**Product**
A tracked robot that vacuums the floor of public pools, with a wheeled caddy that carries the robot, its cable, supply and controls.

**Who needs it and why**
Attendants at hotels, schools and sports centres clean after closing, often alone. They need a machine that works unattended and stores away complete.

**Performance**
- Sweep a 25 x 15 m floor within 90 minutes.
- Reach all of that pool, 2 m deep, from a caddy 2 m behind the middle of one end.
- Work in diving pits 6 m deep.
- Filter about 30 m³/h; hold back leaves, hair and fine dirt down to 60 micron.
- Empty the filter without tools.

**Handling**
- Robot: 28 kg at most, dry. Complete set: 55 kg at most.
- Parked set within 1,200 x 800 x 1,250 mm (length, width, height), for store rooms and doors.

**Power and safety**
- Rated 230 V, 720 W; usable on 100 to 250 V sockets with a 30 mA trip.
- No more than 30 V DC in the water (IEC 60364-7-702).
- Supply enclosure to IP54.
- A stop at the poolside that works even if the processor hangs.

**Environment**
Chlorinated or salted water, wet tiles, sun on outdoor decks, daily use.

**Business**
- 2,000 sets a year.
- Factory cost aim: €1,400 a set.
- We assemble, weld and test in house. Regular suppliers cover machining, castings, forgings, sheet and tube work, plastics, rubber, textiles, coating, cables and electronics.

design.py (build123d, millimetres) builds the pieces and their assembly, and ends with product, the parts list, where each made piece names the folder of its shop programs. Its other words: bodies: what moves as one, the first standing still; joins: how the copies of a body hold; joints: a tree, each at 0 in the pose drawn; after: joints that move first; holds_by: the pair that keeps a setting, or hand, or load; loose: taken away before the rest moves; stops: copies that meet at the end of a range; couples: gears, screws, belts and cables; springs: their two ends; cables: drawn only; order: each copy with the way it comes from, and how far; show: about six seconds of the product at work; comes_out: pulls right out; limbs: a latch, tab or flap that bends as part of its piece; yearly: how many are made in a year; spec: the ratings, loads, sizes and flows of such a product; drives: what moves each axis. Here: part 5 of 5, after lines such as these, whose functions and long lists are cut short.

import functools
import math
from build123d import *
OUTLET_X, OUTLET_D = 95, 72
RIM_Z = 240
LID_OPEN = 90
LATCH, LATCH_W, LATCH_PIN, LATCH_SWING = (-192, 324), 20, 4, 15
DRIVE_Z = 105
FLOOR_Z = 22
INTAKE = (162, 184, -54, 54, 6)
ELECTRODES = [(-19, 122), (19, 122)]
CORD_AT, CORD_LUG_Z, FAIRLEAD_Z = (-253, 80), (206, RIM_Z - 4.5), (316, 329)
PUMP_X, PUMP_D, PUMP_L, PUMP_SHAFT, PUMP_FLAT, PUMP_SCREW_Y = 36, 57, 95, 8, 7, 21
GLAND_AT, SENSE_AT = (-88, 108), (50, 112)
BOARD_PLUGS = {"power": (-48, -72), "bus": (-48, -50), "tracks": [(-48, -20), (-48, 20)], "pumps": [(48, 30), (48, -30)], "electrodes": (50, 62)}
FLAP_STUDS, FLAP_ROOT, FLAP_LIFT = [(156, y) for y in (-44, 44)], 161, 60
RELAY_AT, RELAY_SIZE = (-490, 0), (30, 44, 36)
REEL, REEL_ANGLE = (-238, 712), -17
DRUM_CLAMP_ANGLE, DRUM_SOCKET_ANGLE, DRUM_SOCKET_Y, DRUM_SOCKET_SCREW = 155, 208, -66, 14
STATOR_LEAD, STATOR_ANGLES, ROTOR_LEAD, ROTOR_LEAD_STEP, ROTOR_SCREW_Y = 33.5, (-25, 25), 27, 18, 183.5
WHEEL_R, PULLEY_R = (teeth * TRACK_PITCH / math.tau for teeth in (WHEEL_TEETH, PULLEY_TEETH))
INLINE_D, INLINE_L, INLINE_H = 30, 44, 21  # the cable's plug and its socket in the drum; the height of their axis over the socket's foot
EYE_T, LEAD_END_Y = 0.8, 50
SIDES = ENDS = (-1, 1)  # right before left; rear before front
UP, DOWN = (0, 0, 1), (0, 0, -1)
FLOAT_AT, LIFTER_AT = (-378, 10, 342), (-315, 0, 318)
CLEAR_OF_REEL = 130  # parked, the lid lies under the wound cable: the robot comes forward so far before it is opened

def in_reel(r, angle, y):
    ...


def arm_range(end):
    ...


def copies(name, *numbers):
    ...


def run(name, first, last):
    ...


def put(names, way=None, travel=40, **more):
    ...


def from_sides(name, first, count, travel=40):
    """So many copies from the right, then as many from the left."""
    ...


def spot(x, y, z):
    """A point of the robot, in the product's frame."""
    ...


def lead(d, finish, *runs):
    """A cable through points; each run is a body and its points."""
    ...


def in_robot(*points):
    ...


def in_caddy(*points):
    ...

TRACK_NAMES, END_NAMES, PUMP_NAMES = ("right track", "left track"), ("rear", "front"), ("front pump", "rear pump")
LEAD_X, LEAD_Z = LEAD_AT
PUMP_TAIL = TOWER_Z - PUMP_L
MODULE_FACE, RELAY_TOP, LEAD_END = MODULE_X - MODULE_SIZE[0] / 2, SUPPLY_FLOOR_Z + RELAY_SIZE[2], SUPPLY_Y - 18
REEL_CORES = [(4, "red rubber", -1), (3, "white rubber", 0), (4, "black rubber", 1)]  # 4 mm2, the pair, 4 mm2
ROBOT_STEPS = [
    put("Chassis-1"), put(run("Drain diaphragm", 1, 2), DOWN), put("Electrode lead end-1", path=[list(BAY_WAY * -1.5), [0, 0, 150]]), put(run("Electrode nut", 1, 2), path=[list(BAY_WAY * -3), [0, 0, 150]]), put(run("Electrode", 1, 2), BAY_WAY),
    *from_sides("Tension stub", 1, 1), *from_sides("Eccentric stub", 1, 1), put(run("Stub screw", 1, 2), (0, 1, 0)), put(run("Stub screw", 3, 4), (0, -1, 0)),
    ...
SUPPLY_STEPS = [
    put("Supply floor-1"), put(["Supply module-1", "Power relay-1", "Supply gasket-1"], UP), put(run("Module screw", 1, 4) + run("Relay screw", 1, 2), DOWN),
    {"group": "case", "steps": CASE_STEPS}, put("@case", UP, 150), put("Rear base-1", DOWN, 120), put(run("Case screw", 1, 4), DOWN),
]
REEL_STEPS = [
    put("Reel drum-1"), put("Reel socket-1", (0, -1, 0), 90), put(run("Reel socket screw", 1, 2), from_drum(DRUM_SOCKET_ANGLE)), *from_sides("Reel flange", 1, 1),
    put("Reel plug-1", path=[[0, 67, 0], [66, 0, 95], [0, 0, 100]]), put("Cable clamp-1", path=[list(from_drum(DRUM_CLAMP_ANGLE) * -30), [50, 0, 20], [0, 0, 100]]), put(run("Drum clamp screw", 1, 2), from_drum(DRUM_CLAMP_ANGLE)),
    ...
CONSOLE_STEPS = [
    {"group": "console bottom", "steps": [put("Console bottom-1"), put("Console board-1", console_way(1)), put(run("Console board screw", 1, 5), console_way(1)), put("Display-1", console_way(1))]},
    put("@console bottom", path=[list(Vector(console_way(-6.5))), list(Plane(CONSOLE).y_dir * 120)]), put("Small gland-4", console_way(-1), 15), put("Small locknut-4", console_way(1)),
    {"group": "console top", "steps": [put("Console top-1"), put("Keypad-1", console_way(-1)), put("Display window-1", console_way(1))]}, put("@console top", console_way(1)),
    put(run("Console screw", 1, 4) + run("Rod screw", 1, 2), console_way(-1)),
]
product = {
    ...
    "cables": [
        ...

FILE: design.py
        lead(3, "white rubber", in_caddy(*[(x, side * y, z) for side in SIDES for x, y, z in ((-445, 30, 274), (-458, 62, 269), (-468, 82, 244), (LEAD_X, LEAD_END, LEAD_Z))[::side]])),
        lead(3, "grey rubber", in_caddy((LEAD_X, LEAD_END, LEAD_Z), (-480, 78, 224), (-490, 40, 198), (RELAY_AT[0], 14, RELAY_TOP))),
        lead(3, "red rubber", in_caddy((LEAD_X, LEAD_END, LEAD_Z), (-466, 83, 230), (MODULE_FACE, 76, 226))),
        *[lead(d, colour, in_caddy(*[(REEL[0] - x, -y, REEL[1] + k * 4.5) for x, y in ((4, 249), (10, 240), (21, 237.5), (31, 229), (STATOR_LEAD, 215))])) for d, colour, k in REEL_CORES],
        *[lead(d, colour, ("reel", [in_reel(ROTOR_LEAD, 90 + REEL_ANGLE + k * ROTOR_LEAD_STEP, y) for y in (-180.5, -168, -150)] + [in_reel(r + 5 * k, angle, y) for r, angle, y in ((34, 140, -128), (60, 195, -112), (75, DRUM_SOCKET_ANGLE, -98), (75, DRUM_SOCKET_ANGLE, DRUM_SOCKET_Y - INLINE_L / 2))])) for d, colour, k in REEL_CORES],
        *[lead(4, "black rubber", in_robot(*[(CORD_AT[0], y, z) for z in (CORD_LUG_Z[1] - 4, RIM_Z + 10, FAIRLEAD_Z[0], FAIRLEAD_Z[1] - 3)], (CORD_AT[0] - 8, y, 334), (-285, y, 334)), in_caddy((-306, y * 0.9, 398), (-306, y * 0.75, 360)), ("lifting handle", [(LIFTER_AT[0] - h, math.copysign(58, y), LIFTER_AT[2] + 24) for h in (2, 16)])) for y in (-CORD_AT[1], CORD_AT[1])],
        lead(6, "red rubber", in_robot((-70, *GLAND_AT), (-53, -85, 101), (-48, -74, 84), (*BOARD_PLUGS["power"], 71))),
        lead(3, "white rubber", in_robot((-70, *GLAND_AT), (-56, -76, 100), (-50, -56, 80), (*BOARD_PLUGS["bus"], 62))),
        *[lead(4, "black rubber", in_robot((-20, side * 3, DRIVE_Z), (-36, side * 5, 98), (-46, side * 14, 80), (*plug, 66))) for side, plug in zip(SIDES, BOARD_PLUGS["tracks"])],
        lead(4, "red rubber", in_robot((PUMP_X, 0, PUMP_TAIL), (PUMP_X + 3, 2, 123), (48, 26, 98), (*BOARD_PLUGS["pumps"][0], 66))),
        lead(4, "red rubber", in_robot((-PUMP_X, 0, PUMP_TAIL), (-PUMP_X - 1, -4, 124), (-PUMP_X, -22, 121), (-25, -37, 131), (0, -42, 138), (26, -40, 130), (44, -34, 110), (48, -30, 90), (*BOARD_PLUGS["pumps"][1], 66))),
        lead(4, "grey rubber", in_robot((*BOARD_PLUGS["electrodes"], 62), (50, 58, 92), (66, *SENSE_AT), (104, *SENSE_AT), (135, 60, 114), (168, 67, 118), (185, 67, 121), (193, 60, 122), (194.5, LEAD_END_Y, ELECTRODES[0][1]))),
    ],
    "order": [
        put("Rear frame-1"), put("Front frame-1", (1, 0, 0)), put(run("Deck bearer", 1, 2), UP), put(run("Post", 1, 2), (-1, 0, 0)), put(["Axle strut right-1", "Axle strut left-1"], (-1, 0, 0)), put("Caddy axle-1", (0, 1, 0), 600),
        {"group": "handle", "steps": [put("Handle-1"), put("Console rod-1", UP), put("Console loop-1", UP)]},
        put(run("Tube plug", 1, 2), DOWN), put(run("Foot clip", 1, 2), DOWN), put("Deck-1", UP), put(run("Deck screw", 1, 6), UP), *from_sides("Wheel spacer", 1, 1, 90),
        *[put([f"Wheel centre-{k + 1}", f"Wheel tyre-{k + 1}"], (0, side, 0), 60) for k, side in enumerate(SIDES)], *from_sides("Axle cap", 1, 1),
        {"group": "supply", "steps": SUPPLY_STEPS}, put("@supply", UP, 320), put(run("Base screw", 1, 4), UP), put(run("Base nut", 1, 4), DOWN),
        {"group": "brace", "steps": [put("Cross bar-1"), *from_sides("Post sleeve", 1, 1)]}, put("@brace", UP, 60), put(run("Sleeve screw", 1, 2), (-1, 0, 0)),
        {"group": "reel", "steps": REEL_STEPS + [put("@handle", UP, 500), *[put(copies(name, n, n + 1), (0, side * way, 0), travel) for name, way, travel in (("Bracket bolt", 1, 60), ("Bracket nut", -1, 20)) for n, side in ((1, -1), (4, 1))]]},
        put("@reel", UP, 60), put(run("Sleeve screw", 3, 4), (-1, 0, 0)),
        *CONSOLE_STEPS, put(run("Cable tie", 1, 2), in_place="tied"),
        {"group": "float", "steps": [put("Float half-1"), put("Float half-2", DOWN)]}, put("@float", (-1, 0, 0), 200), put("Lifting handle-1", (1, 0, 0), 100), put("Mains plug-1", (-1, 0, 0), 100),
        {"group": "robot", "steps": ROBOT_STEPS}, put("@robot", (1, 0, 0), 700),
    ],
    "show": [
        {"move": {"travel": CLEAR_OF_REEL, **dict.fromkeys(TRACK_NAMES, round(math.degrees(CLEAR_OF_REEL / PULLEY_R))), "front pump": 1440, "rear pump": 1440, "reel": 46}, "seconds": 1.5, "steady": True},
        {"move": {"front arms": arm_range(1)[1], "rear arms": arm_range(-1)[1], "latch": LATCH_SWING}, "seconds": 0.4},
        {"move": {"front arms": 0, "rear arms": 0, "lid": LID_OPEN}, "seconds": 0.8},
        {"move": {"bail": 90, "filter": 110}, "seconds": 0.8},
        {"move": {"bail": 0, "filter": 0}, "seconds": 0.7},
        {"move": {"lid": 0}, "seconds": 0.7},
        {"move": {"latch": 0}, "seconds": 0.2},
        {"move": {"travel": 0, "right track": 0, "left track": 0, "front pump": 2880, "rear pump": 2880, "reel": 0}, "seconds": 1.4, "steady": True},
    ],
    "spec": {
        "grams": 46000, "volts": 230, "watts": 720,
        "flows": [{"of": "water", "bar": 0.1, "in": spot(sum(INTAKE[:2]) / 2, 0, FLOOR_Z + 5), "out": spot(OUTLET_X, 0, 340), "open": {"front inlet flap": FLAP_LIFT}}],
    },
}
